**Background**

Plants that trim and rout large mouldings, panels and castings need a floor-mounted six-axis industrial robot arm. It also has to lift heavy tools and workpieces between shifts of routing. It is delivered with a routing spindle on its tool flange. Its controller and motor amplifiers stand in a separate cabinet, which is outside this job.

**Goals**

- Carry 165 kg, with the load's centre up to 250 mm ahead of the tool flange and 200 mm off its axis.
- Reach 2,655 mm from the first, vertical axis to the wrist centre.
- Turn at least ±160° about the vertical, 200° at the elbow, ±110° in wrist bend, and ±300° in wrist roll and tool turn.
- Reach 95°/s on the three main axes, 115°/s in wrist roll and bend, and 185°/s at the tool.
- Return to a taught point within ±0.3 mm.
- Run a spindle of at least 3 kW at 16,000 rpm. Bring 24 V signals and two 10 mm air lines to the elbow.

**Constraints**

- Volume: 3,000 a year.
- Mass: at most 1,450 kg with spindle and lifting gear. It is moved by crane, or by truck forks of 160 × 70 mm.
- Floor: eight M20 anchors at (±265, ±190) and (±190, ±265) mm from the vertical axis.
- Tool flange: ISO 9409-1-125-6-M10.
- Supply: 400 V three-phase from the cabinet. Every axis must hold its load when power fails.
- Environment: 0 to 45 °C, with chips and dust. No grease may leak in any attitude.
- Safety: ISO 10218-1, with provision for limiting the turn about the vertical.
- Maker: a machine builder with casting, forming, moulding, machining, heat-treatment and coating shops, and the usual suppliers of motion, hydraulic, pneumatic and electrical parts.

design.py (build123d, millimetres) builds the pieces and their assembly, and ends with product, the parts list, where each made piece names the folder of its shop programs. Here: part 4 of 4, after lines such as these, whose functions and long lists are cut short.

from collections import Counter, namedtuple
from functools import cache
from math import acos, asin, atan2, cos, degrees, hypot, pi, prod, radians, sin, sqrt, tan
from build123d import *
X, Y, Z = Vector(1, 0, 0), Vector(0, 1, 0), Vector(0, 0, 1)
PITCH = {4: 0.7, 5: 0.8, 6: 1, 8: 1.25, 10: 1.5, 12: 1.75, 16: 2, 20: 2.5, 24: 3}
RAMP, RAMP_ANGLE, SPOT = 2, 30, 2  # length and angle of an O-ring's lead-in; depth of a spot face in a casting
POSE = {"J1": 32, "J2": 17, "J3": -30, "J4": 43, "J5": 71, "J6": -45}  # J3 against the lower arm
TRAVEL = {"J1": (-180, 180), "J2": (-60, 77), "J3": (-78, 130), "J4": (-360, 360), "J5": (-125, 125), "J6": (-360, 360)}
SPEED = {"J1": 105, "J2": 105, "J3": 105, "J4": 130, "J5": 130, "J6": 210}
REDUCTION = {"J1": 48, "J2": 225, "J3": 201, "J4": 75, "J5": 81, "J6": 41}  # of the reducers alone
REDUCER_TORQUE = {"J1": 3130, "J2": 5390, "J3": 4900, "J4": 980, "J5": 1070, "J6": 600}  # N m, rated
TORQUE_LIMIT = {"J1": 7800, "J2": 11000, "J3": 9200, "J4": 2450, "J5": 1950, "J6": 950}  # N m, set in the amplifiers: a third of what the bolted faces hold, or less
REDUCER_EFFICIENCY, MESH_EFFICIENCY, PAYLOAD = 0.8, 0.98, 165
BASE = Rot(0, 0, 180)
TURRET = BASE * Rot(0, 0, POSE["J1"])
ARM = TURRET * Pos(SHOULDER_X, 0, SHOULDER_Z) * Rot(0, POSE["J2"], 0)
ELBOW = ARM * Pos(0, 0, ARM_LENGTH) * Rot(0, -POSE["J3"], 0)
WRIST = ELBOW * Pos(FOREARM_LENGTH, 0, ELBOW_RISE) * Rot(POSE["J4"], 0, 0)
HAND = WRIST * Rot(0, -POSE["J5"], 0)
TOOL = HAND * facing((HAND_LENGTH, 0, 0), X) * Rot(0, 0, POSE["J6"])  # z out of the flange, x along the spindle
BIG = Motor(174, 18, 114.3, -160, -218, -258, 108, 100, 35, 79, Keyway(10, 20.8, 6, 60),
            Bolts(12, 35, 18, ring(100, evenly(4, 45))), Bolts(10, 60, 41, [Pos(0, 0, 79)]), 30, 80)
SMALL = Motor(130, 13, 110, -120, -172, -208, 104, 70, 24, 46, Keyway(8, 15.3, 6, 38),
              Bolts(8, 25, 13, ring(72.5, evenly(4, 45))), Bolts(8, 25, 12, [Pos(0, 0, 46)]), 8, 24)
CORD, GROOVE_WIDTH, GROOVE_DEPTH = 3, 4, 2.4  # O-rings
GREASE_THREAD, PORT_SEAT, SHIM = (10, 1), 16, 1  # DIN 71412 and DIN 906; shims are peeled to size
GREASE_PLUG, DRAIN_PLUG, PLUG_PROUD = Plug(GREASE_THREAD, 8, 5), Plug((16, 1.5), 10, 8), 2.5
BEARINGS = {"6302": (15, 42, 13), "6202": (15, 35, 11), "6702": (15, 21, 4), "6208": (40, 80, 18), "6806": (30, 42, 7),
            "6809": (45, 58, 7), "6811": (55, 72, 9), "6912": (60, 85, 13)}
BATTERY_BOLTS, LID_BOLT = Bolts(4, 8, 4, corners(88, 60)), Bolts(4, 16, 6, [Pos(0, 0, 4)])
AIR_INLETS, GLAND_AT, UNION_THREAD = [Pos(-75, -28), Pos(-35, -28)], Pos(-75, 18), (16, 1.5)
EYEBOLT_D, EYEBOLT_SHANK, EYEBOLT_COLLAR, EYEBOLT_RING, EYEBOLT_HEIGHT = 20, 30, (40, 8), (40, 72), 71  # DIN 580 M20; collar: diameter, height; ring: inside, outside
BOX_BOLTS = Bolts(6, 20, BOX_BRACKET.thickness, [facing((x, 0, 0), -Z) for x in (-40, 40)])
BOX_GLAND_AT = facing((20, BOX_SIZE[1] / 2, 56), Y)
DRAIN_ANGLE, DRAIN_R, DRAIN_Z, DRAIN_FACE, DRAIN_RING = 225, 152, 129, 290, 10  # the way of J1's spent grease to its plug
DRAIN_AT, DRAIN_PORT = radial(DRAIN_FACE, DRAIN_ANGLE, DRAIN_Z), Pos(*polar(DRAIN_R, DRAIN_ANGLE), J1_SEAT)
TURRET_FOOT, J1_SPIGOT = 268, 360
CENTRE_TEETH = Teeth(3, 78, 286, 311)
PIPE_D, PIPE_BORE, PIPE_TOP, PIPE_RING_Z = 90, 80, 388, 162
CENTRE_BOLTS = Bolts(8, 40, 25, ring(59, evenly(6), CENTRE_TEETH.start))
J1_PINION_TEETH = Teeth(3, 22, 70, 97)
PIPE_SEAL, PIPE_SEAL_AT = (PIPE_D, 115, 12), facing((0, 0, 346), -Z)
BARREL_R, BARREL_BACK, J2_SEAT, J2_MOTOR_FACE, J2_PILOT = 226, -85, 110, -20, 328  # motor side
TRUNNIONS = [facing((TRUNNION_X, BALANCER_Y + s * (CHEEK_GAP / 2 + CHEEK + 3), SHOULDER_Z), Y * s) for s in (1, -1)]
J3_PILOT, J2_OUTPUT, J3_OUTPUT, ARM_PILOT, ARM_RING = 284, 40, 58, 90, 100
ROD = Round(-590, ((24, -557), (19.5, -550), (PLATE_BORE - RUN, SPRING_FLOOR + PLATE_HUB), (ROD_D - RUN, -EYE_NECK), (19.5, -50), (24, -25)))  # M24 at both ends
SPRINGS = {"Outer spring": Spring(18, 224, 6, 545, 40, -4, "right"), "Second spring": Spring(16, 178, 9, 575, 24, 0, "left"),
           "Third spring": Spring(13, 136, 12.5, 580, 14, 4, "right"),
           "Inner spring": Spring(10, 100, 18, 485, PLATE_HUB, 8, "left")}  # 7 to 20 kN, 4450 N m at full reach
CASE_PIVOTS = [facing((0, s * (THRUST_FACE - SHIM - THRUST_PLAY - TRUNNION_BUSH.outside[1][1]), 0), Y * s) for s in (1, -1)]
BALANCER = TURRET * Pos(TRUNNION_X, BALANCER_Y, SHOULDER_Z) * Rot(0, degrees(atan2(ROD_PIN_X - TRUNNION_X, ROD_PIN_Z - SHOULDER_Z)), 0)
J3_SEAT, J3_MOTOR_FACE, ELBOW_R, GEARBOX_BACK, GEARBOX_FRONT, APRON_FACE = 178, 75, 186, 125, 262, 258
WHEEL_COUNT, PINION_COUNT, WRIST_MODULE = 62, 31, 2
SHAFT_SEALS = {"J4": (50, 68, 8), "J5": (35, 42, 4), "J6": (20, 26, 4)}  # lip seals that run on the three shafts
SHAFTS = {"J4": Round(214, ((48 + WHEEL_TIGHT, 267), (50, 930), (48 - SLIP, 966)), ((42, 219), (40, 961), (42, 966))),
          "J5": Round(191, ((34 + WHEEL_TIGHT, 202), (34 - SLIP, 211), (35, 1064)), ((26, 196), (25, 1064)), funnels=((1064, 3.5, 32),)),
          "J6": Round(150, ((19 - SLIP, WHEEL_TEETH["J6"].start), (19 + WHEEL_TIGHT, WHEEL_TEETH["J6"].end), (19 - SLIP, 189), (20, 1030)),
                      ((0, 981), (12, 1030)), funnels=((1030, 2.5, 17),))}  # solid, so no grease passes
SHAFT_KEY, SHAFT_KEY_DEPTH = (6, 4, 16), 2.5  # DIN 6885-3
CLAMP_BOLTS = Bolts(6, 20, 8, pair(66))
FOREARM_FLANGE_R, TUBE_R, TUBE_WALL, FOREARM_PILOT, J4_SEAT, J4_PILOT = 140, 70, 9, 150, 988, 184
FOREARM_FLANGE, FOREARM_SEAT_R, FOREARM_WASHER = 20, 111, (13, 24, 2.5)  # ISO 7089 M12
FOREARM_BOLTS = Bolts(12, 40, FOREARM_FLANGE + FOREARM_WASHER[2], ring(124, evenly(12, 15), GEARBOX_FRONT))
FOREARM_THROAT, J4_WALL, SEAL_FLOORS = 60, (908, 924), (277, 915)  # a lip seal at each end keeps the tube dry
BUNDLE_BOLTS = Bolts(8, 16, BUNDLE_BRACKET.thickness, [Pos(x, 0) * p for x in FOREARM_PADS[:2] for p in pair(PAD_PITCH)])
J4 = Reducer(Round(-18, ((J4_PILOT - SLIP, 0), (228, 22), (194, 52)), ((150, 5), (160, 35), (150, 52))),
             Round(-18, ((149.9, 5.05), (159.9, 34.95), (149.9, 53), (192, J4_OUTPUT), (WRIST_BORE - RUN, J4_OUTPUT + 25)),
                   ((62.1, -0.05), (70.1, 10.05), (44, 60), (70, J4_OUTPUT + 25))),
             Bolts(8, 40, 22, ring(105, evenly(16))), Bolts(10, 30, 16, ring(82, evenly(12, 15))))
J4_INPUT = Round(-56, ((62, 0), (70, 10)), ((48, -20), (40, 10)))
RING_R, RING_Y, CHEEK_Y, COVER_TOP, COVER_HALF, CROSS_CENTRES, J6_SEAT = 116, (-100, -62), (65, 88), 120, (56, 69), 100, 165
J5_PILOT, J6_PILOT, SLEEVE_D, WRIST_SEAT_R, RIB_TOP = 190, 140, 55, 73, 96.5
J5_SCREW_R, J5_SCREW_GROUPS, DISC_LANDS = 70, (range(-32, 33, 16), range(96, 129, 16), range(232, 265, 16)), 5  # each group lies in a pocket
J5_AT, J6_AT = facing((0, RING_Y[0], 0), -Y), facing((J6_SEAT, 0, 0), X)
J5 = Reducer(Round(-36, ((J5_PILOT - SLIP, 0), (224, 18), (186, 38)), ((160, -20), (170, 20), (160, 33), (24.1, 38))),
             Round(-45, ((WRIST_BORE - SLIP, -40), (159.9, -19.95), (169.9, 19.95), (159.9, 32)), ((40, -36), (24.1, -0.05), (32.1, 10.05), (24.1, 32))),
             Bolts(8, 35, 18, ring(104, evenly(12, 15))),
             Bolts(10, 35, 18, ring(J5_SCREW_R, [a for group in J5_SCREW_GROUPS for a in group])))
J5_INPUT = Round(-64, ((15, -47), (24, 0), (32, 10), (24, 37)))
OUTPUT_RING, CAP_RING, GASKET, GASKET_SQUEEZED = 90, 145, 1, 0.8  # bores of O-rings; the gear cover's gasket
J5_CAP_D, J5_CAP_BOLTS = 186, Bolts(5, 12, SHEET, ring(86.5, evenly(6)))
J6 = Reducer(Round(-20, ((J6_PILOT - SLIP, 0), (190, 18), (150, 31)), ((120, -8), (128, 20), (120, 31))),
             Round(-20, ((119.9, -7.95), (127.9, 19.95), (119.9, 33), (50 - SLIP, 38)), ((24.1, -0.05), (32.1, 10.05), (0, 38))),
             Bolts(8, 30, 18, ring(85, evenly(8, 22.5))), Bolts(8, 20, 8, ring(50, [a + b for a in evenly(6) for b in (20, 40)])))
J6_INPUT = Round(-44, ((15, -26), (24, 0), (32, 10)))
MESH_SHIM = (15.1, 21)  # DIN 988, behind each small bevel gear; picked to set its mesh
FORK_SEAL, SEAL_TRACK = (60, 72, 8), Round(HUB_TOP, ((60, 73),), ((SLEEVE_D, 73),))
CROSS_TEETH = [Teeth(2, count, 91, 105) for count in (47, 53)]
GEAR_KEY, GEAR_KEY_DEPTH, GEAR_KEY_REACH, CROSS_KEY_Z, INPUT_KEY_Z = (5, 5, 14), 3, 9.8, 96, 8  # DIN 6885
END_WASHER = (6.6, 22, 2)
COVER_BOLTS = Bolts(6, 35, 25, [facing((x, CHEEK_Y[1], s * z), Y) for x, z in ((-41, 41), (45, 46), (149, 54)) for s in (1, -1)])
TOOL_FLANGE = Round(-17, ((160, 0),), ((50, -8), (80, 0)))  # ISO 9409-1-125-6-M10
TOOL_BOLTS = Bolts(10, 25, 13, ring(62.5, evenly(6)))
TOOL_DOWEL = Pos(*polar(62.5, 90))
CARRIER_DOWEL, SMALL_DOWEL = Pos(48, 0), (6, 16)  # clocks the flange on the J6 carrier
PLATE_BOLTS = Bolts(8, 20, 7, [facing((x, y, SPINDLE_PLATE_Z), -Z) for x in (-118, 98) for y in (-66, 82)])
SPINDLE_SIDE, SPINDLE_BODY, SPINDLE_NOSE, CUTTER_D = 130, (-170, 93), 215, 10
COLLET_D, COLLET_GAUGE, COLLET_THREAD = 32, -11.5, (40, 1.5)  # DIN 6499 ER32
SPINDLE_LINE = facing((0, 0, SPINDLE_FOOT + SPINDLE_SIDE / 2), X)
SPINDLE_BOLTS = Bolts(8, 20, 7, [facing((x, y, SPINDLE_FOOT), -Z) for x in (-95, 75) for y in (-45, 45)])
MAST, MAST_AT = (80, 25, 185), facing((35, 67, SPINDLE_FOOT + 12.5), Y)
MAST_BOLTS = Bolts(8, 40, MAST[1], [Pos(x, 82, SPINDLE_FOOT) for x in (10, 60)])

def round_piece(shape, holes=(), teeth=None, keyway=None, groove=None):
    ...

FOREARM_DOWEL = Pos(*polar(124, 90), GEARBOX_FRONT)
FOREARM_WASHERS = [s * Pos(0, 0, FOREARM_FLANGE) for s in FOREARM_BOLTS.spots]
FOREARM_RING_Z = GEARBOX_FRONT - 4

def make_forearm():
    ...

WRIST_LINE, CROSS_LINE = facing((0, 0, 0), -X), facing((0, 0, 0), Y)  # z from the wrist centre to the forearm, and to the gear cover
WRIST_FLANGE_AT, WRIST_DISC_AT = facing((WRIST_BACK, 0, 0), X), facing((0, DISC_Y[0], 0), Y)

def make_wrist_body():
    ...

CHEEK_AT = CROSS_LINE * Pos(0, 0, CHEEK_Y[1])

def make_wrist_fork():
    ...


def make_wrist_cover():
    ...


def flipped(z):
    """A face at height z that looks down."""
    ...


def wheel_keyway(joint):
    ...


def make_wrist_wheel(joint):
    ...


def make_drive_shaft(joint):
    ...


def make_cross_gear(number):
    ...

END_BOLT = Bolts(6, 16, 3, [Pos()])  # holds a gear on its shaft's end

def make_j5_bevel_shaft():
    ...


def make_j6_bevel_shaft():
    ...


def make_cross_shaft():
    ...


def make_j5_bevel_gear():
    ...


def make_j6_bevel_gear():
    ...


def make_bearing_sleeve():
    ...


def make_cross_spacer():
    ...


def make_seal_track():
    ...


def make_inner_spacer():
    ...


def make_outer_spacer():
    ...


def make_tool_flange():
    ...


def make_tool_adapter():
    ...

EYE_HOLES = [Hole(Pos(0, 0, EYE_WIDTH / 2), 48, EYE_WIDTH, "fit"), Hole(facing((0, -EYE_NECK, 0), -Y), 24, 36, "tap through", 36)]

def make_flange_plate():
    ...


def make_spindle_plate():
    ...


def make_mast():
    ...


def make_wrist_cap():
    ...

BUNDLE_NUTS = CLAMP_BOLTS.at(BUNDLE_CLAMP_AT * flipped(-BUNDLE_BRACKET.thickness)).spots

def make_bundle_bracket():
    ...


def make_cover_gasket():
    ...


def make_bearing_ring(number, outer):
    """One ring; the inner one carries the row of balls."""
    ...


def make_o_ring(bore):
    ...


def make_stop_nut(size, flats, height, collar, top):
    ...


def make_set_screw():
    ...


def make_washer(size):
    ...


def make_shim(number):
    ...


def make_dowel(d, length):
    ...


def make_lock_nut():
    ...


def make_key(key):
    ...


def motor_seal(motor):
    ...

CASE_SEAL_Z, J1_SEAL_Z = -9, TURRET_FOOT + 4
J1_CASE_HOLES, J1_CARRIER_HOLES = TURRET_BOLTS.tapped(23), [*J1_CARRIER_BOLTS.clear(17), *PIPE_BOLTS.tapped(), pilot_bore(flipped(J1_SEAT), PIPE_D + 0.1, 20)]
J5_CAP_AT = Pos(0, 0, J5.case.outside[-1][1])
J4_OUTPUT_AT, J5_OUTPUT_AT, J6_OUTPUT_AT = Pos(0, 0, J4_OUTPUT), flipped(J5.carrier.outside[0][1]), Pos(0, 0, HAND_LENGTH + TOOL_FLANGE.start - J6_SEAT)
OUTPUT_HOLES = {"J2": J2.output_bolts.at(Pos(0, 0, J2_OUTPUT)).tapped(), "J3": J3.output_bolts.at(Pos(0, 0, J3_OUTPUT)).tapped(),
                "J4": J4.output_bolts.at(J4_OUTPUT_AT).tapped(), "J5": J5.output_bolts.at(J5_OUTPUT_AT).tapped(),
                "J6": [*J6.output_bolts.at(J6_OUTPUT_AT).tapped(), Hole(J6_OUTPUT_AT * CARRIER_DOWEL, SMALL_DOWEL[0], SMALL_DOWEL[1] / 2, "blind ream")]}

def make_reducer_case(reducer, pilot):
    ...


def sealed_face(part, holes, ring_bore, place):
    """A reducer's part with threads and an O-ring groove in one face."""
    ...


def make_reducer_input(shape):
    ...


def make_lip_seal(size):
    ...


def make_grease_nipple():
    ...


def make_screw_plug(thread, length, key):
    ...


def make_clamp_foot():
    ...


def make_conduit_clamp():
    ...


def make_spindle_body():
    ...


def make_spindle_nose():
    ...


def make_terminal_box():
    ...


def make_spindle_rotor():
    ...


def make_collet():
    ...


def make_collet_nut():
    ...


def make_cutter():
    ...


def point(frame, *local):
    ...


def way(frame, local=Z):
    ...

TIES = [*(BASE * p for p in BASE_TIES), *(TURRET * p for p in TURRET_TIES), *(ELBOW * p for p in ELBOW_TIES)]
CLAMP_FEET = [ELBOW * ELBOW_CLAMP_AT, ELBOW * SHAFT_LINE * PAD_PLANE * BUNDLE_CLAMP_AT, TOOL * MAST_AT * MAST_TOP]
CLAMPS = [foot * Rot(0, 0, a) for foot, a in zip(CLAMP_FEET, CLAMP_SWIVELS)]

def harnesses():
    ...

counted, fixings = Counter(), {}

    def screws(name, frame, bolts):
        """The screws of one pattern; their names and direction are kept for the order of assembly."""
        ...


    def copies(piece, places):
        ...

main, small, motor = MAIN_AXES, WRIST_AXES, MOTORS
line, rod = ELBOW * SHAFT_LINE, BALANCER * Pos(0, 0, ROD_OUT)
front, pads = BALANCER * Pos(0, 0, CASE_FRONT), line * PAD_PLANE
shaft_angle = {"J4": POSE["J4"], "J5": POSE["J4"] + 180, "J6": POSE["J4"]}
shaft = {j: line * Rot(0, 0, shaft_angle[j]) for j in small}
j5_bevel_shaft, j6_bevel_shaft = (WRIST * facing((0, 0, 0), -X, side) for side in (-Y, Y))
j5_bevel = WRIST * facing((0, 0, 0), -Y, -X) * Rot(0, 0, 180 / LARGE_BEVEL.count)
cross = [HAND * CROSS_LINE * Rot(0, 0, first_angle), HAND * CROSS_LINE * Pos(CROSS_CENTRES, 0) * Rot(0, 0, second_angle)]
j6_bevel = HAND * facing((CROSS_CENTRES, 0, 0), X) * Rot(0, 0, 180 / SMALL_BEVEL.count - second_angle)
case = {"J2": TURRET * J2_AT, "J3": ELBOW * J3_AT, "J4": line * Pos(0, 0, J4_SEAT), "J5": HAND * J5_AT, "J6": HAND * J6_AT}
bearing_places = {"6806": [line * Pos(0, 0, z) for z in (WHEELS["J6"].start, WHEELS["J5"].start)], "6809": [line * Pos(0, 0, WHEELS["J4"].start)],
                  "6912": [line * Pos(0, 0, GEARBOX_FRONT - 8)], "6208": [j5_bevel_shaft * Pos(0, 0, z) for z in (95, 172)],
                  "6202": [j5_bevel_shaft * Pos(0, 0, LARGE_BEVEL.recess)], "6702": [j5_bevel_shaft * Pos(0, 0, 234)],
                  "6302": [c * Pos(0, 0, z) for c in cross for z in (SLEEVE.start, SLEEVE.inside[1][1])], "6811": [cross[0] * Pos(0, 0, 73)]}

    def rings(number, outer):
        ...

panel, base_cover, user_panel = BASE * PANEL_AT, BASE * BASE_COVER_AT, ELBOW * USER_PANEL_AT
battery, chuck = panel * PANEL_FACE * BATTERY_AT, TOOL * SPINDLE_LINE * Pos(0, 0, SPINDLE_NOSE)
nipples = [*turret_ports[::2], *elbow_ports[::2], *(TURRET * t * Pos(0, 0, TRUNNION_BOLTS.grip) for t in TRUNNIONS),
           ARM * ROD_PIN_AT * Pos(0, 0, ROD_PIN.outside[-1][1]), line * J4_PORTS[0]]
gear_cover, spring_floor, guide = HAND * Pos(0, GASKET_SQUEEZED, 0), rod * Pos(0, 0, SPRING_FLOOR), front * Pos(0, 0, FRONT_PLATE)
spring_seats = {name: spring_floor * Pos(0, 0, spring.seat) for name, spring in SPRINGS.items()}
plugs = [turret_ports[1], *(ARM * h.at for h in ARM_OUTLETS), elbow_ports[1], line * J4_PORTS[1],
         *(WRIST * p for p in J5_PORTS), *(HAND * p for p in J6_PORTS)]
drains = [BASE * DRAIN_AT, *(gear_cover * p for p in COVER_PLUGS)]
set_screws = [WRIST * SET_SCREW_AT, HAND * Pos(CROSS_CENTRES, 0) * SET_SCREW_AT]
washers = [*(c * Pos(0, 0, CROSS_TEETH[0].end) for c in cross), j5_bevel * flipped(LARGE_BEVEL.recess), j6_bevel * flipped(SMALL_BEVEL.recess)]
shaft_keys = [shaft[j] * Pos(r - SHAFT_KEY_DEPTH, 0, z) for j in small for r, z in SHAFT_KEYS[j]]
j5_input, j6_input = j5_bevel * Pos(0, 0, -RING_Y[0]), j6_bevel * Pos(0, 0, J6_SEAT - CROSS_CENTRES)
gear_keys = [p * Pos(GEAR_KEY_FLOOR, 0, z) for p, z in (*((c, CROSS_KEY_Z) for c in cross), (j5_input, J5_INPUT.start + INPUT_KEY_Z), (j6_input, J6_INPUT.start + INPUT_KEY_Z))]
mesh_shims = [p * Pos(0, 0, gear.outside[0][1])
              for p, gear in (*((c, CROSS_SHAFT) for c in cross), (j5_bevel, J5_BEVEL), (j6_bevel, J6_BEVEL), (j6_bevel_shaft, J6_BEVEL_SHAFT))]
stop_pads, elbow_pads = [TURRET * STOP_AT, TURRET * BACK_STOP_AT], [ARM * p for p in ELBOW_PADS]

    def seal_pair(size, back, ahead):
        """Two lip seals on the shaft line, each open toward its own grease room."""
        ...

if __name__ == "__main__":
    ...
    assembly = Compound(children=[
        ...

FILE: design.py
        shaft["J4"] * make_wrist_wheel("J4"),  # J4 wheel-1
        shaft["J5"] * make_wrist_wheel("J5"),  # J5 wheel-1
        shaft["J6"] * make_wrist_wheel("J6"),  # J6 wheel-1
        shaft["J4"] * make_drive_shaft("J4"),  # J4 drive shaft-1
        shaft["J5"] * make_drive_shaft("J5"),  # J5 drive shaft-1
        shaft["J6"] * make_drive_shaft("J6"),  # J6 drive shaft-1
        *copies(make_key(SHAFT_KEY), shaft_keys),  # Shaft key
        *seal_pair(SHAFT_SEALS["J4"], *SEAL_FLOORS),  # J4 shaft seal
        *seal_pair(SHAFT_SEALS["J5"], *(z for _, z in SHAFTS["J4"].inside[:2])),  # J5 shaft seal
        line * Pos(0, 0, SHAFTS["J5"].inside[0][1]) * make_lip_seal(SHAFT_SEALS["J6"]),  # J6 shaft seal-1
        *rings("6806", False),  # Inner ring 6806
        *rings("6806", True),  # Outer ring 6806
        *rings("6809", False),  # Inner ring 6809
        *rings("6809", True),  # Outer ring 6809
        *rings("6912", False),  # Inner ring 6912

        *rings("6912", True),  # Outer ring 6912
        bearing_places["6912"][0] * Pos(0, 0, BEARINGS["6912"][2]) * make_shim("6912"),  # Gearbox shim-1
        line * make_forearm(),  # Forearm-1
        line * Pos(0, 0, FOREARM_RING_Z) * make_o_ring(FOREARM_PILOT - 5),  # Forearm O-ring-1
        *copies(make_washer(FOREARM_WASHER), [line * p for p in FOREARM_WASHERS]),  # Forearm washer
        *screws("forearm", line, FOREARM_BOLTS),  # Screw M12x40
        *copies(make_dowel(10, 24), [line * FOREARM_DOWEL * Pos(0, 0, -13), TOOL * TOOL_DOWEL * Pos(0, 0, -10)]),  # Dowel

        case["J4"] * make_reducer_case(J4, J4_PILOT),  # J4 case-1
        case["J4"] * Rot(0, 0, POSE["J4"]) * sealed_face(round_piece(J4.carrier), OUTPUT_HOLES["J4"], OUTPUT_RING, J4_OUTPUT_AT),  # J4 carrier-1
        case["J4"] * Rot(0, 0, shaft_angle["J4"]) * round_piece(J4_INPUT, keyway=wheel_keyway("J4")._replace(start=J4_INPUT.start, end=-24)),  # J4 input-1
        case["J4"] * Pos(0, 0, CASE_SEAL_Z) * make_o_ring(J4_PILOT - 5),  # J4 O-ring-1
        *screws("J4 case", case["J4"], J4.case_bolts),  # Screw M8x40
        WRIST * make_wrist_body(),  # Wrist body-1
        *copies(make_o_ring(OUTPUT_RING), [p * Pos(0, 0, -GROOVE_DEPTH / 2) for p in (case["J4"] * J4_OUTPUT_AT, WRIST * J5_AT * J5_OUTPUT_AT)]),  # Output O-ring
        *screws("J4 output", WRIST * WRIST_FLANGE_AT, J4.output_bolts),  # Screw M10x30
        j5_bevel_shaft * make_j5_bevel_shaft(),  # J5 bevel shaft-1
        j6_bevel_shaft * make_j6_bevel_shaft(),  # J6 bevel shaft-1
        j5_bevel_shaft * make_inner_spacer(),  # Inner spacer-1
        j5_bevel_shaft * make_outer_spacer(),  # Outer spacer-1
        bearing_places["6208"][1] * Pos(0, 0, BEARINGS["6208"][2]) * make_lock_nut(),  # Lock nut-1
        *copies(make_shim("6208"), [p * Pos(0, 0, z) for p, z in zip(bearing_places["6208"], (-SHIM, BEARINGS["6208"][2]))]),  # Cartridge shim
        *copies(make_washer((*MESH_SHIM, SHIM)), mesh_shims),  # Mesh shim
        *rings("6208", False),  # Inner ring 6208
        *rings("6208", True),  # Outer ring 6208
        *rings("6202", False),  # Inner ring 6202
        *rings("6202", True),  # Outer ring 6202
        *rings("6702", False),  # Inner ring 6702
        *rings("6702", True),  # Outer ring 6702

        HAND * make_wrist_fork(),  # Wrist fork-1
        case["J5"] * sealed_face(make_reducer_case(J5, J5_PILOT), J5_CAP_BOLTS.at(J5_CAP_AT).tapped(), CAP_RING, J5_CAP_AT),  # J5 case-1
        WRIST * J5_AT * sealed_face(round_piece(J5.carrier), OUTPUT_HOLES["J5"], OUTPUT_RING, J5_OUTPUT_AT),  # J5 carrier-1
        j5_input * make_reducer_input(J5_INPUT),  # J5 input-1
        case["J5"] * Pos(0, 0, CASE_SEAL_Z) * make_o_ring(J5_PILOT - 5),  # J5 O-ring-1
        j5_bevel * make_j5_bevel_gear(),  # J5 bevel gear-1
        *screws("J5 case", case["J5"], J5.case_bolts),  # Screw M8x35
        *screws("J5 output", WRIST * WRIST_DISC_AT, J5.output_bolts),  # Screw M10x35
        case["J5"] * J5_CAP_AT * make_wrist_cap(),  # Wrist cap-1
        case["J5"] * J5_CAP_AT * Pos(0, 0, -GROOVE_DEPTH / 2) * make_o_ring(CAP_RING),  # Cap O-ring-1
        *screws("wrist cap", case["J5"] * J5_CAP_AT, J5_CAP_BOLTS),  # Screw M5x12
        *copies(make_cross_shaft(), cross),  # Cross shaft
        *copies(make_bearing_sleeve(), cross),  # Bearing sleeve
        *copies(make_set_screw(), set_screws),  # Set screw
        *copies(make_cross_spacer(), cross),  # Cross spacer
        cross[0] * make_seal_track(),  # Seal track-1
        HAND * CROSS_LINE * flipped(CHEEK_Y[0]) * make_lip_seal(FORK_SEAL),  # Fork seal-1
        *rings("6302", False),  # Inner ring 6302
        *rings("6302", True),  # Outer ring 6302
        *rings("6811", False),  # Inner ring 6811
        *rings("6811", True),  # Outer ring 6811
        *copies(make_key(GEAR_KEY), gear_keys),  # Gear key
        cross[0] * make_cross_gear(0),  # Cross pinion-1
        cross[1] * make_cross_gear(1),  # Cross wheel-1
        *copies(make_washer(END_WASHER), washers),  # End washer
        *[s for k, w in enumerate(washers) for s in screws(f"end {k + 1}", w, END_BOLT._replace(grip=END_WASHER[2]))],  # Screw M6x16
        HAND * CHEEK_AT * make_cover_gasket(),  # Cover gasket-1
        gear_cover * make_wrist_cover(),  # Wrist cover-1
        *screws("wrist cover", gear_cover, COVER_BOLTS),  # Screw M6x35
        case["J6"] * make_reducer_case(J6, J6_PILOT),  # J6 case-1
        case["J6"] * Rot(0, 0, POSE["J6"]) * round_piece(J6.carrier, OUTPUT_HOLES["J6"]),  # J6 carrier-1
        j6_input * make_reducer_input(J6_INPUT),  # J6 input-1
        case["J6"] * Pos(0, 0, CASE_SEAL_Z) * make_o_ring(J6_PILOT - 5),  # J6 O-ring-1
        j6_bevel * make_j6_bevel_gear(),  # J6 bevel gear-1
        *screws("J6 case", case["J6"], J6.case_bolts),  # Screw M8x30
        TOOL * CARRIER_DOWEL * Pos(0, 0, TOOL_FLANGE.start - SMALL_DOWEL[1] / 2) * make_dowel(*SMALL_DOWEL),  # Carrier dowel-1
        TOOL * make_tool_flange(),  # Tool flange-1
        *screws("J6 output", TOOL * Pos(0, 0, TOOL_FLANGE.start), J6.output_bolts),  # Screw M8x20
        *copies(make_grease_nipple(), nipples),  # Grease nipple
        *copies(make_screw_plug(*GREASE_PLUG), plugs),  # Grease plug

        TOOL * make_tool_adapter(),  # Tool adapter-1
        TOOL * make_flange_plate(),  # Flange plate-1
        *screws("tool", TOOL, TOOL_BOLTS),  # Screw M10x25
        TOOL * make_spindle_plate(),  # Spindle plate-1
        *screws("spindle plate", TOOL, PLATE_BOLTS),  # Screw M8x20
        TOOL * make_spindle_body(),  # Spindle body-1
        TOOL * SPINDLE_LINE * Pos(0, 0, SPINDLE_BODY[1]) * make_spindle_nose(),  # Spindle nose-1
        TOOL * make_terminal_box(),  # Terminal box-1
        chuck * make_spindle_rotor(),  # Spindle rotor-1
        chuck * make_collet(),  # Clamping collet-1
        chuck * make_collet_nut(),  # Collet nut-1
        chuck * make_cutter(),  # Cutter-1
        *screws("spindle", TOOL, SPINDLE_BOLTS),  # Screw M8x20
        TOOL * MAST_AT * make_mast(),  # Mast-1
        *screws("mast", TOOL, MAST_BOLTS),  # Screw M8x40
        pads * make_bundle_bracket(),  # Bundle bracket-1
        *screws("bundle bracket", pads, BUNDLE_BOLTS),  # Screw M8x16
        *copies(make_clamp_foot(), CLAMP_FEET),  # Clamp foot
        *copies(make_conduit_clamp(), CLAMPS),  # Conduit clamp
        *[s for k, c in enumerate(CLAMP_FEET) for s in screws(f"clamp {k + 1}", c, CLAMP_BOLTS)],  # Screw M6x20
        *copies(make_stop_nut(6, 10, 5.2, 9.4, 7), [pads * p for p in BUNDLE_NUTS]),  # Clamp nut
    ])

    # ---------------------------------------------------------------- pieces
    yellow, grey, black = "#f5d816 paint", "#4b4f52 paint", "black paint"
    gear_steel, sheet_steel, bronze = "case-hardening steel 16MnCr5", "mild steel S235", "phosphor bronze"
    made = {("cast iron", grey): ["Base"],
            ("ductile iron", yellow): ["Turret", "Lower arm", "Balancer case", "Front plate", "Rod eye", "Elbow housing", "Wrist body", "Wrist fork"],
            ("ductile iron", "blackened steel"): ["Spring plate"],
            ("aluminium A356", yellow): ["Forearm", "Wrist cover"],
            (gear_steel, "steel"): ["Centre gear", "J1 pinion", *(f"{j} {gear}" for j in small for gear in ("pinion", "wheel")), "J5 bevel shaft",
                                    "J6 bevel shaft", "J5 bevel gear", "J6 bevel gear", "Cross shaft", "Cross pinion", "Cross wheel"],
            ("alloy steel 42CrMo4", "steel"): [f"{j} drive shaft" for j in small],
            ("alloy steel 42CrMo4", "chrome"): ["Balancer rod"],
            ("alloy steel 42CrMo4", "blackened steel"): ["Trunnion pin", "Rod pin", "Tool flange"],
            ("steel C45", "blackened steel"): ["Bearing sleeve", "Inner spacer", "Outer spacer", "Cross spacer", "Tool adapter", "Guide bush"],
            ("steel C45", "steel"): ["Cable pipe", "Seal track"],
            ("rubber NBR", "black rubber"): ["Cover gasket"],
            (bronze, "bronze"): ["Trunnion bush", "Eye bush"],
            (sheet_steel, yellow): ["Turret guard", "Deck cover", "Harness plate", "Saddle", "Tie plate", "Tie bracket", "Balancer cap", "Wrist cap", "User panel", "Elbow guard", "Cable guide"],
            (sheet_steel, grey): ["Connector panel", "Base cover", "Box bracket"],
            (sheet_steel, black): ["Fork pocket", "Bundle bracket"],
            ("structural steel S355", black): ["Fork plate"],
            ("aluminium 6061-T6", "aluminium"): ["Flange plate", "Spindle plate", "Mast"]}
    pieces = {name: {"folder": name.lower().replace(" ", "_"), "material": material, "finish": finish}
              for (material, finish), names in made.items() for name in names}

    def tapped(holes):
        return [{"male": False, "d": h.d, "pitch": h.fine or PITCH[h.d], "from": point(h.at), "to": point(h.at, 0, 0, -h.thread)} for h in holes if h.thread]

    def stud(d, pitch, end, start=0):
        return [{"male": True, "d": d, "pitch": pitch, "from": [0, 0, start], "to": [0, 0, end]}]

    def nut_thread(d, pitch, end, start=0):
        return [{**stud(d, pitch, end, start)[0], "male": False}]

    def buy(piece, name, finish, material, grams, threads=()):
        pieces[piece] = {"bought": name, "finish": finish, "material": material, "grams": grams, **({"threads": threads} if threads else {})}

    pieces["Balancer rod"]["threads"] = stud(24, 3, ROD.start, ROD.outside[0][1]) + stud(24, 3, ROD.outside[-1][1], ROD.outside[-2][1])
    pieces["Rod eye"]["threads"] = tapped(EYE_HOLES)
    pieces.update({name: {"bought": f"ISO4762 {name.split()[1]}", "finish": "blackened steel"} for name in counted})
    pieces.update({"Rod nut": {"bought": "ISO7040 M24"}, "Clamp nut": {"bought": "ISO7040 M6"}, "Set screw": {"bought": "ISO4026 M6x8"}, "Dowel": {"bought": "ISO2338 10x24"},
                   "Carrier dowel": {"bought": "ISO2338 6x16"}, "Forearm washer": {"bought": "ISO7089 M12", "finish": "blackened steel"}})
    pilots = {"J1": J1_SPIGOT, "J2": J2_PILOT, "J3": J3_PILOT, "J4": J4_PILOT, "J5": J5_PILOT, "J6": J6_PILOT, "Pipe": PIPE_D, "Forearm": FOREARM_PILOT}
    for name, bore in {**{j: d - 5 for j, d in pilots.items()}, "Main": motor_seal(BIG), "Wrist": motor_seal(SMALL), "Output": OUTPUT_RING, "Cap": CAP_RING,
                       "Arm": ARM_RING, "Drain": DRAIN_RING}.items():
        pieces[f"{name} O-ring"] = {"bought": f"ORING {bore}x{CORD}", "material": "rubber NBR"}
    for kind, rating, grams in (("Main", "5 kW 30 N m", (14500, 7500, 4500, 500)), ("Wrist", "2.5 kW 8 N m", (5500, 2400, 2200, 400))):
        for part, finish, material, mass in zip(("stator", "rotor", "brake", "encoder"), (black, "steel", black, "#d8261c plastic"), ("steel", "steel", "steel", "PBT-GF30"), grams):
            buy(f"{kind} {part}", f"AC servo motor 400 V {rating} 4000 rpm with 90 V spring brake and absolute encoder", finish, material, mass,
                tapped((BIG if kind == "Main" else SMALL).draw.tapped()) if part == "rotor" else ())
    reducer_threads = {"J1 case": J1_CASE_HOLES, "J1 carrier": J1_CARRIER_HOLES, "J1 input": CENTRE_BOLTS.tapped(), "J5 case": J5_CAP_BOLTS.at(J5_CAP_AT).tapped(),
                       "J5 input": END_BOLT.at(flipped(J5_INPUT.start)).tapped(), "J6 input": END_BOLT.at(flipped(J6_INPUT.start)).tapped(),
                       **{f"{j} carrier": holes for j, holes in OUTPUT_HOLES.items()}}
    for j, grams in (("J1", (34000, 45000, 3500)), ("J2", (20000, 55000, 900)), ("J3", (14000, 40000, 900)),
                     ("J4", (7000, 9500, 700)), ("J5", (4800, 8000, 250)), ("J6", (2600, 3700, 180))):  # sold to robot makers with flanges to order
        for part, mass in zip(("case", "carrier", "input"), grams):
            buy(f"{j} {part}", f"cycloidal reducer {REDUCER_TORQUE[j]} N m, {REDUCTION[j]}:1, with main bearings, seal and input gear", "blackened steel", "steel", mass,
                tapped(reducer_threads.get(f"{j} {part}", ())))
    for number, (bore, outside, width) in BEARINGS.items():
        for outer, name in enumerate(("Inner", "Outer")):
            buy(f"{name} ring {number}", f"ball bearing {number} C3, {bore} x {outside} x {width}", "steel", "steel",
                round(make_bearing_ring(number, bool(outer)).volume * 0.006))
    for name, (wire, outside, coils, free, *_, hand) in SPRINGS.items():
        buy(name, f"compression spring {wire} x {outside} x {free}, {coils} active coils, {hand} hand, ends closed and ground, 54SiCr6, shot-peened and preset",
            "blackened steel", "spring steel", round(0.00785 * pi * wire ** 2 / 4 * pi * (outside - wire) * (coils + 1.5), -1))
    buy("Eyebolt", f"eyebolt DIN 580 M{EYEBOLT_D}, forged C15E", "zinc steel", "steel", 450, stud(EYEBOLT_D, PITCH[EYEBOLT_D], -EYEBOLT_SHANK))
    buy("Panel socket", "heavy-duty panel socket 6B with latch and crimp insert, 24 poles of 10 A", "dark grey paint", "aluminium", 160)
    buy("Power socket", "heavy-duty panel socket 24B with latch and six crimp modules, 3 x 4 poles of 40 A and 3 x 8 of 16 A", "dark grey paint", "aluminium", 340)
    buy("Earth washer", "toothed lock washer DIN 6798 A M6", "zinc steel", "spring steel", 0.4)
    buy("Sensor socket", "M12 panel socket, 4 poles", "nickel", "brass", 25, stud(*UNION_THREAD, -8))
    buy("Air coupling", "bulkhead air coupling for 10 mm hose", "nickel", "brass", 70, stud(*UNION_THREAD, -8))
    buy("Dust cap", "push-on dust cap for a 26 mm coupling", "white plastic", "TPE", 3)
    buy("Cable gland", "cable gland M16 x 1.5", "black plastic", "PA6", 10, stud(*UNION_THREAD, -8))
    buy("Panel nut", "gland lock nut M16 x 1.5", "nickel", "brass", 3, nut_thread(*UNION_THREAD, 3))
    buy("Battery case", "panel battery case for four D cells, with lid and 0.5 A resettable fuse", "black plastic", "ABS", 130, tapped(LID_BOLT.tapped()))
    buy("Battery lid", pieces["Battery case"]["bought"], "black plastic", "ABS", 35)
    buy("Backup cell", "alkaline D cell LR20 1.5 V", "zinc steel", "steel", 140)
    buy("Junction box", "junction box IP65 with terminals for the spindle's supply", "light grey plastic", "PC", 450,
        tapped(BOX_BOLTS.tapped()) + [{"male": False, "d": 16, "pitch": 1.5, "from": point(BOX_GLAND_AT), "to": point(BOX_GLAND_AT, 0, 0, -10)}])
    for name, size, grams in (("Pipe", PIPE_SEAL, 70), ("Fork", FORK_SEAL, 18), *((f"{j} shaft", SHAFT_SEALS[j], g) for j, g in zip(small, (24, 4, 2)))):
        buy(f"{name} seal", "radial lip seal {} x {} x {}".format(*size), "black rubber", "rubber NBR", grams)
    buy("Rod wiper", "rod wiper 40 x 50 x 7", "black rubber", "rubber NBR", 12)
    buy("Rod liner", "dry PTFE-lined bush ISO 3547 40 x 44 x 40", "steel", "steel", 80)
    buy("Pipe bush", "push-in cable bush for an 80 mm bore", "black rubber", "rubber NBR", 22)
    buy("Pipe grommet", "edge grommet for 90 mm pipe", "black rubber", "rubber NBR", 20)
    buy("Gearbox shim", "peelable shim ring for an 85 mm bearing", "steel", "steel", 8)
    buy("Cartridge shim", "peelable shim ring for an 80 mm bearing", "steel", "steel", 7)
    buy("Thrust shim", "shim ring DIN 988 50 x 62, picked to set the end play", "steel", "spring steel", 8)
    buy("Mesh shim", "shim ring DIN 988 15 x 21", "steel", "steel", 1)
    buy("Elbow stop pad", "rubber buffer 30 x 12 with M8 stud", "black rubber", "rubber NBR", 22, stud(8, 1.25, -10))
    buy("Stop pad", "rubber buffer 60 x 12 with M10 stud", "black rubber", "rubber NBR", 70, stud(10, 1.5, -12))
    buy("Grease nipple", "grease nipple DIN 71412 M10 x 1", "zinc steel", "steel", 6, stud(*GREASE_THREAD, -5.5))
    buy("Grease plug", "taper plug DIN 906 M10 x 1, with thread sealant", "blackened steel", "steel", 4, stud(*GREASE_PLUG.thread, PLUG_PROUD - GREASE_PLUG.length))
    buy("Drain plug", "taper plug DIN 906 M16 x 1.5, with thread sealant", "blackened steel", "steel", 12, stud(*DRAIN_PLUG.thread, PLUG_PROUD - DRAIN_PLUG.length))
    buy("Shaft key", "parallel key DIN 6885-3 6 x 4 x 16", "steel", "steel", 3)
    buy("Gear key", "parallel key DIN 6885 5 x 5 x 14", "steel", "steel", 2)
    buy("End washer", "washer ISO 7094 M6", "zinc steel", "steel", 5)
    buy("Lock nut", "self-locking bearing nut KM7 M35 x 1.5", "steel", "steel", 60, nut_thread(35, 1.5, 8))
    for piece in ("Conduit clamp", "Clamp foot"):
        buy(piece, "hinged conduit clamp with latch and adjustable foot", "black plastic", "PA6", 40)
    for piece, *facts in (("Spindle body", "aluminium", "aluminium", 8500, tapped(SPINDLE_BOLTS.tapped())), ("Spindle nose", "blackened steel", "steel", 2200),
                          ("Terminal box", black, "aluminium", 300), ("Spindle rotor", "steel", "steel", 3800, stud(*COLLET_THREAD, COLLET_GAUGE, -28))):
        buy(piece, "routing spindle motor 400 V 3.5 kW 18000 rpm with ER32 nose", *facts)
    buy("Clamping collet", "clamping collet DIN 6499 ER32, 10 mm", "steel", "spring steel", 140)
    buy("Collet nut", "collet nut DIN 6499 ER32", "blackened steel", "steel", 160, nut_thread(*COLLET_THREAD, -9, -23))
    buy("Cutter", "router cutter 10 mm, HSS with TiN coat", "brass", "steel", 45)

    # ---------------------------------------------------------------- order of assembly; each step also gives its copies their body
    # The rod's eye and all screws but the earth screw go in with threadlocker, and bolted faces are degreased. Plugs, nipples,
    # the J1 carrier's face and its screws take liquid sealant. None of this is listed among the joins
    bodies, joins = {"base": []}, []

    def put(body, names, frame=None, local=Z, travel=60):
        names = [names] if isinstance(names, str) else list(names)
        for owner, name in zip(body if isinstance(body, tuple) else [body] * len(names), names):
            bodies.setdefault(owner, []).append(name)
        return {"put": names, **({"from": way(frame, local), "travel": travel} if frame else {})}

    def drive(body, name):
        names, places, length = fixings[name]
        return put(body, names, places[0], Z, length + 2)

    def singly(body, name, reach=2, aside=0):
        """One screw a step; aside: how far it comes in radially before it enters its hole."""
        names, places, length = fixings[name]
        middle = sum((p.position for p in places), Vector()) / len(places)
        moves = [[Vector(way(p)) * (length + reach), (p.position - middle).normalized() * aside] for p in places]
        return [{**put(body, screw), "path": [[round(v, 4) for v in move] for move in path if move.length]} for screw, path in zip(names, moves)]

    def group(name, steps, frame, local, travel):
        return [{"group": name, "steps": steps}, {"put": ["@" + name], "from": way(frame, local), "travel": travel}]

    def numbered(piece, first, last):
        return [f"{piece}-{k}" for k in range(first, last + 1)]

    def pressed(body, name, seat, *move):
        joins.append([name, seat, "press"])
        return put(body, name, *move)

    def bearing(number, copy, seat, inner, outer, *move):
        """A bearing is pressed on its seat by the inner ring, on the bench; the outer ring slides in its bore. inner, outer: their bodies."""
        names = [f"{side} ring {number}-{copy}" for side in ("Inner", "Outer")]
        joins.append([names[0], seat, "press"])
        return put((inner, outer), names, *move)

    def reducer(j, case_body, carrier_body, input_body=None):
        owners = (case_body, carrier_body, input_body)[:3 if input_body else 2]
        return [put(owners, [f"{j} {part}-1" for part in ("case", "carrier", "input")[:len(owners)]]),
                put(case_body, f"{j} O-ring-1", *((case[j], -Z, 110) if j in case else (TURRET, Z, 20)))]

    def motor_unit(j, body, gear):
        kind, k = ("Main", main.index(j) + 1) if j in main else ("Wrist", small.index(j) + 1)
        return [*group(f"{j} motor", [put((body, f"{j} rotor", body, body), [f"{kind} {part}-{k}" for part in ("stator", "rotor", "brake", "encoder")]),
                                      put(body, f"{kind} O-ring-{k}", motor[j], Z, 90), put(f"{j} rotor", gear, motor[j], Z, 90), drive(f"{j} rotor", f"{j} draw")],
                       motor[j], -Z, 200), drive(body, f"{j} motor")]

    def shaft_unit(j, key, seals, bearings):
        """seals: (copy, the end it comes from); bearings: (number, copy, the outer ring's body, the end it comes from)."""
        body, axle, wheel = f"{j} shaft", f"{j} drive shaft-1", f"{j} wheel-1"
        return group(body, [put(body, axle), *(pressed(body, seal, axle, line, side, 10) for seal, side in seals),
                            pressed(body, f"Shaft key-{key}", axle, shaft[j], X, 10), pressed(body, wheel, axle, line, -Z, 70),
                            *(bearing(number, copy, wheel, body, outer, line, side, 900) for number, copy, outer, side in bearings)], line, Z, 950)

    def input_gear(j, k, place):
        body = f"{j} input"
        return [put(body, f"Mesh shim-{k}", place, -Z, 25), pressed(body, f"Gear key-{k}", f"{j} input-1", place, X, 10), put(body, f"{j} bevel gear-1", place, -Z, 25),
                put(body, f"End washer-{k}", place, -Z, 20), drive(body, f"end {k}")]

    def cross_unit(k, body, housing, gear):
        turning, axle, sleeve, place = f"cross shaft {k}", f"Cross shaft-{k}", f"Bearing sleeve-{k}", cross[k - 1]
        joins.append([sleeve, housing, "press"])
        seated = group("pivot sleeve", [put(body, sleeve), bearing("6811", 1, sleeve, body, "hand", place, -Z, 50),
                                        pressed(body, "Seal track-1", sleeve, place, -Z, 40)], place, Z, 70) if k == 1 else [put(body, sleeve, place, Z, 70)]
        return [*group(turning, [put(turning, axle), put(turning, f"Mesh shim-{k}", place, Z, 70), bearing("6302", 2 * k - 1, axle, turning, body, place, Z, 70),
                                 put(turning, f"Cross spacer-{k}", place, Z, 60), *seated, bearing("6302", 2 * k, axle, turning, body, place, Z, 35),
                                 pressed(turning, f"Gear key-{k}", axle, place, X, 10)], place, Z, 90),
                put(body, f"Set screw-{k}", set_screws[k - 1], Z, 30),
                pressed(turning, gear, axle, place, Z, 30), put(turning, f"End washer-{k}", place, Z, 10), drive(turning, f"end {k}")]

    def tie_bracket(k, body):
        return [put(body, f"Tie bracket-{k}", TIES[k - 1], Z, 20), drive(body, f"tie {k}")]

    def fittings(piece, places, owners, first=1):
        return [put(body, f"{piece}-{k}", places[k - 1], Z, 14) for k, body in enumerate(owners, first)]

    joins += [[f"Fork pocket-{k}", f"Fork plate-{k}", "weld"] for k in range(1, 5)]  # MAG fillets
    joins += [["Cutter-1", "Clamping collet-1", "clamp"]]
    order = [
        put("base", "Base-1"), *tie_bracket(1, "base"), *tie_bracket(2, "base"), put("base", "Earth washer-1", BASE, -Z, 10), drive("base", "earth"),
        *(step for k in range(1, 5) for step in (
            *group(f"fork pocket {k}", [put("base", f"Fork plate-{k}"), put("base", f"Fork pocket-{k}", BASE)], BASE, Z, 200), drive("base", f"fork {k}"))),
        put("base", numbered("Eyebolt", 1, 4), BASE, Z, EYEBOLT_SHANK + 5),
        *group("J1 reducer", [*reducer("J1", "turret", "base", "J1 centre gear"),
                              *group("pipe", [put("base", "Cable pipe-1"), put("base", "Pipe O-ring-1", BASE, Z, 240)], BASE, -Z, 260), drive("base", "pipe"),
                              pressed("base", "Pipe bush-1", "Cable pipe-1", BASE, -Z, 20), put("base", "Drain O-ring-1", BASE, -Z, 20)], BASE, Z, 120),
        drive("base", "J1 carrier"), put("base", "Drain plug-1", BASE * DRAIN_AT, Z, 16), put("J1 centre gear", "Centre gear-1", BASE, Z, 130), drive("J1 centre gear", "centre gear"),
        *group("turret", [put("turret", "Turret-1"), pressed("turret", "Pipe seal-1", "Turret-1", BASE, -Z, 100)], BASE, Z, 140), *singly("turret", "turret", 85),
        pressed("base", "Pipe grommet-1", "Cable pipe-1", BASE, Z, 15), *fittings("Stop pad", stop_pads, ["turret"] * 2), *(step for k in (3, 4, 5, 6) for step in tie_bracket(k, "turret")),
        *fittings("Grease nipple", nipples, ["turret"] * 2), *fittings("Grease plug", plugs, ["turret"]),
        *group("J2 reducer", reducer("J2", "turret", "lower arm"), TURRET, Y, 110), drive("turret", "J2 case"), put("lower arm", "Arm O-ring-1", TURRET, Y, 20),

        put("lower arm", "Lower arm-1", TURRET, Y, 40), drive("lower arm", "J2 output"), *fittings("Elbow stop pad", elbow_pads, ["lower arm"] * 4),
        *fittings("Grease plug", plugs, ["lower arm"] * 2, 2), put("lower arm", numbered("Tie plate", 1, 2), ARM, Y), drive("lower arm", "tie plates"),
        *motor_unit("J1", "turret", "J1 pinion-1"), *motor_unit("J2", "turret", "J2 input-1"),
        *group("elbow", [put("upper arm", "Elbow housing-1"), *group("J3 reducer", reducer("J3", "upper arm", "lower arm"), ELBOW, Y, 80), drive("upper arm", "J3 case"),
                         put("lower arm", "Arm O-ring-2", ELBOW, Y, 20), *fittings("Grease nipple", nipples, ["upper arm"] * 2, 3), *fittings("Grease plug", plugs, ["upper arm"], 4),
                         *tie_bracket(7, "upper arm"), *tie_bracket(8, "upper arm"),
                         *(put("upper arm", name, ELBOW, Z, 90) for name in numbered("Cable guide", 1, 2)), drive("upper arm", "cable guide")], ELBOW, -Y, 60),
        drive("lower arm", "J3 output"), *motor_unit("J3", "upper arm", "J3 input-1"),
        *shaft_unit("J6", 4, [], [("6806", 1, "upper arm", -Z), ("6806", 2, "J5 shaft", Z)]),
        *shaft_unit("J5", 3, [("J6 shaft seal-1", -Z)], [("6809", 1, "J4 shaft", Z)]),
        *shaft_unit("J4", 1, [("J5 shaft seal-1", -Z), ("J5 shaft seal-2", Z)], [("6912", 1, "upper arm", Z)]),
        pressed("upper arm", "Dowel-1", "Elbow housing-1", line, Z, 20),
        *group("forearm", [put("upper arm", "Forearm-1"), *(pressed("upper arm", f"J4 shaft seal-{k}", "Forearm-1", line, side, 80) for k, side in ((1, -Z), (2, Z))),
                           put("upper arm", ["Gearbox shim-1", "Forearm O-ring-1"], line, -Z, 20)], line, Z, 900),
        *(put("upper arm", f"Forearm washer-{k}", line, (p.position.X, p.position.Y), 80) for k, p in enumerate(FOREARM_WASHERS, 1)), drive("upper arm", "forearm"),
        {**pressed("J4 shaft", "Shaft key-2", "J4 drive shaft-1"), "path": [[round(far * v, 4) for v in way(shaft["J4"], side)] for side, far in ((X, 10), (Z, 140))]},
        *fittings("Grease nipple", nipples, ["upper arm"], 8), *fittings("Grease plug", plugs, ["upper arm"], 5),
        *group("J4 reducer", reducer("J4", "upper arm", "wrist", "J4 shaft"), line, Z, 150), drive("upper arm", "J4 case"), put("wrist", "Output O-ring-1", line, Z, 40),
        # the wrist is built on a bench and slid onto the greased splines while their shafts still turn freely; the braked motors follow
        *group("wrist", [
            put("wrist", "Wrist body-1"), put("hand", "Wrist fork-1", HAND, X, 260), pressed("hand", "Fork seal-1", "Wrist fork-1", HAND, Y, 30),
            *cross_unit(1, "wrist", "Wrist body-1", "Cross pinion-1"),
            put("wrist", "Cartridge shim-1", WRIST, -X, 130),
            *group("bevel cartridge", [
                put("J5 shaft", "J5 bevel shaft-1"), bearing("6208", 1, "J5 bevel shaft-1", "J5 shaft", "wrist", WRIST, -X, 150),
                put(("J5 shaft", "wrist"), ["Inner spacer-1", "Outer spacer-1"], WRIST, -X, 130),
                bearing("6208", 2, "J5 bevel shaft-1", "J5 shaft", "wrist", WRIST, -X, 70), put("J5 shaft", "Lock nut-1", WRIST, -X, 50),
                *group("inner bevel", [put("J6 shaft", "J6 bevel shaft-1"), put("J6 shaft", "Mesh shim-5", WRIST, -X, 255),
                                       bearing("6202", 1, "J6 bevel shaft-1", "J6 shaft", "J5 shaft", WRIST, -X, 255)], WRIST, X, 270),
                bearing("6702", 1, "J6 bevel shaft-1", "J6 shaft", "J5 shaft", WRIST, -X, 55)], WRIST, -X, 210),
            put("wrist", "Cartridge shim-2", WRIST, -X, 100),
            *group("J5 reducer", [*reducer("J5", "hand", "wrist", "J5 input"), put("wrist", "Output O-ring-2", WRIST, Y, 35), *input_gear("J5", 3, j5_input)], WRIST, -Y, 90),
            drive("hand", "J5 case"), *singly("wrist", "J5 output", DISC_LANDS + 2 * SPOT),
            put("hand", "Cap O-ring-1", HAND, -Y, 20), put("hand", "Wrist cap-1", HAND, -Y, 20), drive("hand", "wrist cap"),
            *cross_unit(2, "hand", "Wrist fork-1", "Cross wheel-1"),
            put("hand", "Cover gasket-1", HAND, Y, 40), put("hand", "Wrist cover-1", HAND, Y, 40), drive("hand", "wrist cover"),
            *group("J6 reducer", [*reducer("J6", "hand", "flange", "J6 input"), pressed("flange", "Carrier dowel-1", "J6 carrier-1", TOOL, Z, 20),
                                  *input_gear("J6", 4, j6_input)], HAND, X, 70), drive("hand", "J6 case"),
            put("flange", "Tool flange-1", TOOL, Z, 20), drive("flange", "J6 output"),
            *fittings("Grease plug", plugs, ["wrist"] * 2 + ["hand"] * 2, 6), *fittings("Drain plug", drains, ["hand"] * 2, 2)], line, Z, 125),
        *singly("wrist", "J4 output", aside=80), *(step for j in small for step in motor_unit(j, "upper arm", f"{j} pinion-1")),
        # tool, brackets, harness and covers
        pressed("flange", "Dowel-2", "Tool flange-1", TOOL, Z, 20), put("flange", "Tool adapter-1", TOOL, Z, 30), put("flange", "Flange plate-1", TOOL, Z, 30), drive("flange", "tool"),
        *group("spindle", [put(("flange", "flange", "flange", "spindle"), ["Spindle body-1", "Spindle nose-1", "Terminal box-1", "Spindle rotor-1"]),
                           *(put("spindle", name, chuck, Z, 45) for name in ("Clamping collet-1", "Cutter-1", "Collet nut-1")),
                           put("flange", "Spindle plate-1", TOOL, -Z, 20), drive("flange", "spindle"), put("flange", "Mast-1", TOOL, Y, 40), drive("flange", "mast")], TOOL, Z, 30),
        *singly("flange", "spindle plate", 12, 100), put("upper arm", "Bundle bracket-1", ELBOW, Z, 20), drive("upper arm", "bundle bracket"),
        *(step for k, body in enumerate(("upper arm", "upper arm", "flange"), 1) for step in (put(body, [f"Clamp foot-{k}", f"Conduit clamp-{k}"], CLAMPS[k - 1], Z, 20), drive(body, f"clamp {k}"))),
        put("upper arm", numbered("Clamp nut", 1, 2), CLAMP_FEET[1], -Z, 10), put("upper arm", "Elbow guard-1", ELBOW, Y, 30), drive("upper arm", "elbow guard"),
        put("turret", "Deck cover-1", TURRET, Z, 20), drive("turret", "deck cover"),
        # the balancer follows the harness that runs under it; it is closed in a press, and really pinned in with the lower arm upright, where its rod is furthest in
        *group("balancer", [
            put("balancer", "Balancer case-1"), *(pressed("balancer", f"Trunnion bush-{k + 1}", "Balancer case-1", BALANCER * p, Z, 30) for k, p in enumerate(CASE_PIVOTS)),
            *group("rod", [put("rod", "Balancer rod-1"), put("rod", "Spring plate-1", rod, -Z, 100), put("rod", "Rod nut-1", rod, -Z, 35)], rod, Z, 520),
            put("balancer", [f"{name}-1" for name in SPRINGS], rod, Z, 540),
            *group("front plate", [put("balancer", "Guide bush-1"), *(pressed("balancer", name, "Guide bush-1", rod, side, 50)
                                                                     for name, side in (("Rod liner-1", -Z), ("Rod liner-2", Z), ("Rod wiper-1", Z))),
                                   put("balancer", "Front plate-1", rod, -Z, 120), drive("balancer", "guide bush")], rod, Z, 240),
            drive("balancer", "front plate"),
            *group("rod eye", [put("rod", "Rod eye-1"), pressed("rod", "Eye bush-1", "Rod eye-1", rod, -Y, 45)], rod, Z, 35),
            put("balancer", "Balancer cap-1", rod, -Z, 20), drive("balancer", "balancer cap")], rod, -Z, 600),
        put("turret", numbered("Thrust shim", 1, 2), TURRET, Z, 90),
        *(step for k, t in enumerate(TRUNNIONS) for step in (put("turret", f"Trunnion pin-{k + 1}", TURRET * t, Z, 70), drive("turret", f"trunnion {k + 1}"))),
        *fittings("Grease nipple", nipples, ["turret"] * 2, 5), put("lower arm", "Rod pin-1", ARM, Y, 105), drive("lower arm", "rod pin"),
        *fittings("Grease nipple", nipples, ["lower arm"], 7),
        *group("user panel", [put("upper arm", "User panel-1"), put("upper arm", [*numbered("Panel socket", 3, 4), *numbered("Air coupling", 3, 4), "Sensor socket-1"], user_panel, Z, 20),
                              put("upper arm", numbered("Panel nut", 4, 6), user_panel, -Z, 10), drive("upper arm", "user sockets")], user_panel, Z, 30), drive("upper arm", "user panel"),
        *(pressed("upper arm", f"Dust cap-{k}", f"Air coupling-{k + 2}", user_panel, Z, 15) for k in (1, 2)),
        *group("connector panel", [put("base", "Connector panel-1"), put("base", ["Power socket-1", *numbered("Panel socket", 1, 2), "Battery case-1"], panel, Z, 70),
                                   drive("base", "power inlet"), drive("base", "inlets"), drive("base", "battery")], panel, Z, 70), drive("base", "panel"),
        put("base", numbered("Backup cell", 1, 4), panel, Z, 70), put("base", "Battery lid-1", panel, Z, 20), drive("base", "battery lid"),
        *group("base cover", [put("base", "Base cover-1"), put("base", [*numbered("Air coupling", 1, 2), "Cable gland-1"], base_cover, Z, 20),
                              put("base", numbered("Panel nut", 1, 3), base_cover, -Z, 10)], base_cover, Z, 20), drive("base", "base cover"),
        put("base", "Box bracket-1", base_cover, Z, 20), drive("base", "box bracket"), put("base", "Junction box-1", BASE, X, 150), drive("base", "box"),
        put("base", "Cable gland-2", BASE, Y, 20),
        put("lower arm", ["Harness plate-1", *numbered("Saddle", 1, 2)], ARM, Y), drive("lower arm", "harness plate"), drive("lower arm", "saddles"),
        put("turret", "Turret guard-1", TURRET, Y, 40), drive("turret", "turret guard"),
    ]

    # ---------------------------------------------------------------- joints, gearing and drives
    def hinge(name, on, moves, frame, local=Z, at=(0, 0, 0)):
        travel = {"range": [limit - POSE[name] for limit in TRAVEL[name]]} if name in TRAVEL else {}
        return {"name": name, "type": "hinge", "on": on, "moves": moves, "at": point(frame, *at), "axis": way(frame, local), **travel}

    def geared(follows, driver, ratio, follower_copy, driver_copy, **more):
        return {"follows": follows, "drive": driver, "ratio": ratio, "between": [follower_copy, driver_copy], **more}

    j1_stage, wrist_stage, cross_stage = CENTRE_TEETH.count / J1_PINION_TEETH.count, WHEEL_COUNT / PINION_COUNT, CROSS_TEETH[1].count / CROSS_TEETH[0].count
    stages = {"J1": [j1_stage], "J2": [], "J3": [], "J4": [wrist_stage], "J5": [wrist_stage, 1], "J6": [wrist_stage, 1, cross_stage, 1]}

    def torques(j):
        """What motor and gearing give at a joint, within the reducer's rating and the amplifier's limit."""
        size, gain = BIG if j in main else SMALL, REDUCTION[j] * REDUCER_EFFICIENCY * prod(MESH_EFFICIENCY * ratio for ratio in stages[j])
        return {"rated": int(min(size.torque * gain, REDUCER_TORQUE[j])), "peak": int(min(size.peak * gain, TORQUE_LIMIT[j]))}

    product = {
        "name": "Six-axis industrial robot, 165 kg, with routing spindle",
        "yearly": 3000,
        "pieces": pieces,
        "bodies": bodies,
        "joins": joins,
        "joints": [  # the controller keeps the six ranges; J2 and J3 meet buffers OVERRUN degrees past each end
            hinge("J1", "base", "turret", TURRET, at=(0, 0, 205)), hinge("J2", "turret", "lower arm", case["J2"]), hinge("J3", "lower arm", "upper arm", case["J3"], -Z),
            hinge("J4", "upper arm", "wrist", case["J4"]), hinge("J5", "wrist", "hand", case["J5"]), hinge("J6", "hand", "flange", case["J6"]),
            hinge("spindle", "flange", "spindle", TOOL * SPINDLE_LINE),
            {**hinge("balancer", "turret", "balancer", BALANCER, Y), "range": [-16, 34]},
            {"name": "rod", "type": "slide", "on": "balancer", "moves": "rod", "at": point(front), "axis": way(front), "range": [-17, 207]},
            hinge("J1 centre gear", "turret", "J1 centre gear", TURRET, at=(0, 0, 230)),  # counted against the turret, though it runs in the carrier
            *(hinge(f"{j} rotor", "turret" if j in ("J1", "J2") else "upper arm", f"{j} rotor", motor[j]) for j in motor),
            hinge("J4 shaft", "upper arm", "J4 shaft", line, at=(0, 0, GEARBOX_FRONT)), hinge("J5 shaft", "wrist", "J5 shaft", WRIST, X, (-104, 0, 0)),
            hinge("J6 shaft", "wrist", "J6 shaft", WRIST, X, (-38, 0, 0)),
            hinge("J5 input", "wrist", "J5 input", case["J5"]), hinge("J6 input", "hand", "J6 input", case["J6"]),
            *(hinge(f"cross shaft {k + 1}", "hand", f"cross shaft {k + 1}", c, at=(0, 0, 62)) for k, c in enumerate(cross))],  # the first runs in the wrist body
        "loops": [{"between": ["rod", "lower arm"], "at": point(rod), "axis": way(rod, Y)}],
        "springs": [{"copy": f"{name}-1", "from": ["rod", point(seat)], "to": ["balancer", point(front, 0, 0, SPRINGS[name].socket)]} for name, seat in spring_seats.items()],
        # The shafts of J5 and J6 pass through the joints before them, so the controller adds two motor turns for each turn of J4 to both
        # motors, and two for each turn of J5 to the motor of J6. Each train is listed with its own joint's share alone
        "couples": [
            geared("J1 centre gear", "J1", -REDUCTION["J1"], "J1 input-1", "J1 carrier-1", unit=True), geared("J1 rotor", "J1 centre gear", j1_stage, "J1 pinion-1", "Centre gear-1"),
            geared("J2 rotor", "J2", REDUCTION["J2"], "J2 input-1", "J2 carrier-1", unit=True), geared("J3 rotor", "J3", REDUCTION["J3"], "J3 input-1", "J3 carrier-1", unit=True),
            geared("J4 shaft", "J4", REDUCTION["J4"], "J4 input-1", "J4 carrier-1", unit=True),
            geared("J5 input", "J5", -REDUCTION["J5"], "J5 input-1", "J5 case-1", unit=True), geared("J5 shaft", "J5 input", 1, "J5 bevel shaft-1", "J5 bevel gear-1"),
            geared("J6 input", "J6", REDUCTION["J6"], "J6 input-1", "J6 carrier-1", unit=True), geared("cross shaft 2", "J6 input", -1, "Cross shaft-2", "J6 bevel gear-1"),
            geared("cross shaft 1", "cross shaft 2", -cross_stage, "Cross pinion-1", "Cross wheel-1"), geared("J6 shaft", "cross shaft 1", 1, "J6 bevel shaft-1", "Cross shaft-1"),
            *(geared(f"{j} rotor", f"{j} shaft", -wrist_stage, f"{j} pinion-1", f"{j} wheel-1") for j in small)],
        "drives": [*({"joint": j, "by": [f"{kind} stator-{k}", f"{kind} rotor-{k}"], **torques(j), "speed": SPEED[j], "brake": True,
                      **({"with": small[k - 2]} if j in small[1:] else {})}  # the motor of J6 turns with J4 as well as with J5
                     for kind, joints in (("Main", main), ("Wrist", small)) for k, j in enumerate(joints, 1)),
                   {"joint": "spindle", "by": ["Spindle body-1", "Spindle rotor-1"], "rated": 1.85, "peak": 2.8, "speed": 108000}],
        "tools": [{"on": "Tool flange-1", "at": point(TOOL), "payload_kg": PAYLOAD}],
        "harnesses": harnesses(),
        "order": order,
        "show": [{"move": {"J1": -40, "J2": -20, "J3": 35, "J4": -43, "J5": -70}, "seconds": 1.5},
                 {"move": {"J2": 30, "J3": 20, "J5": -15, "J6": -45, "spindle": 1440}, "seconds": 1.2},
                 {"move": {"J1": 25, "spindle": 5760}, "seconds": 1.6, "steady": True},
                 {"move": {"J2": -40, "J3": 10, "J4": 20, "J5": -50, "J6": 30}, "seconds": 1.3},
                 {"move": {j: 0 for j in POSE}, "seconds": 1.2}],
        "stands": False,
        "mounted": ["Base-1"],  # on the user's eight M20 anchors
        "spec": {"grams": 1210000 + 45000 + 25000,
                 "mates": [["Tool flange-1", "PCD 125"]]},
    }
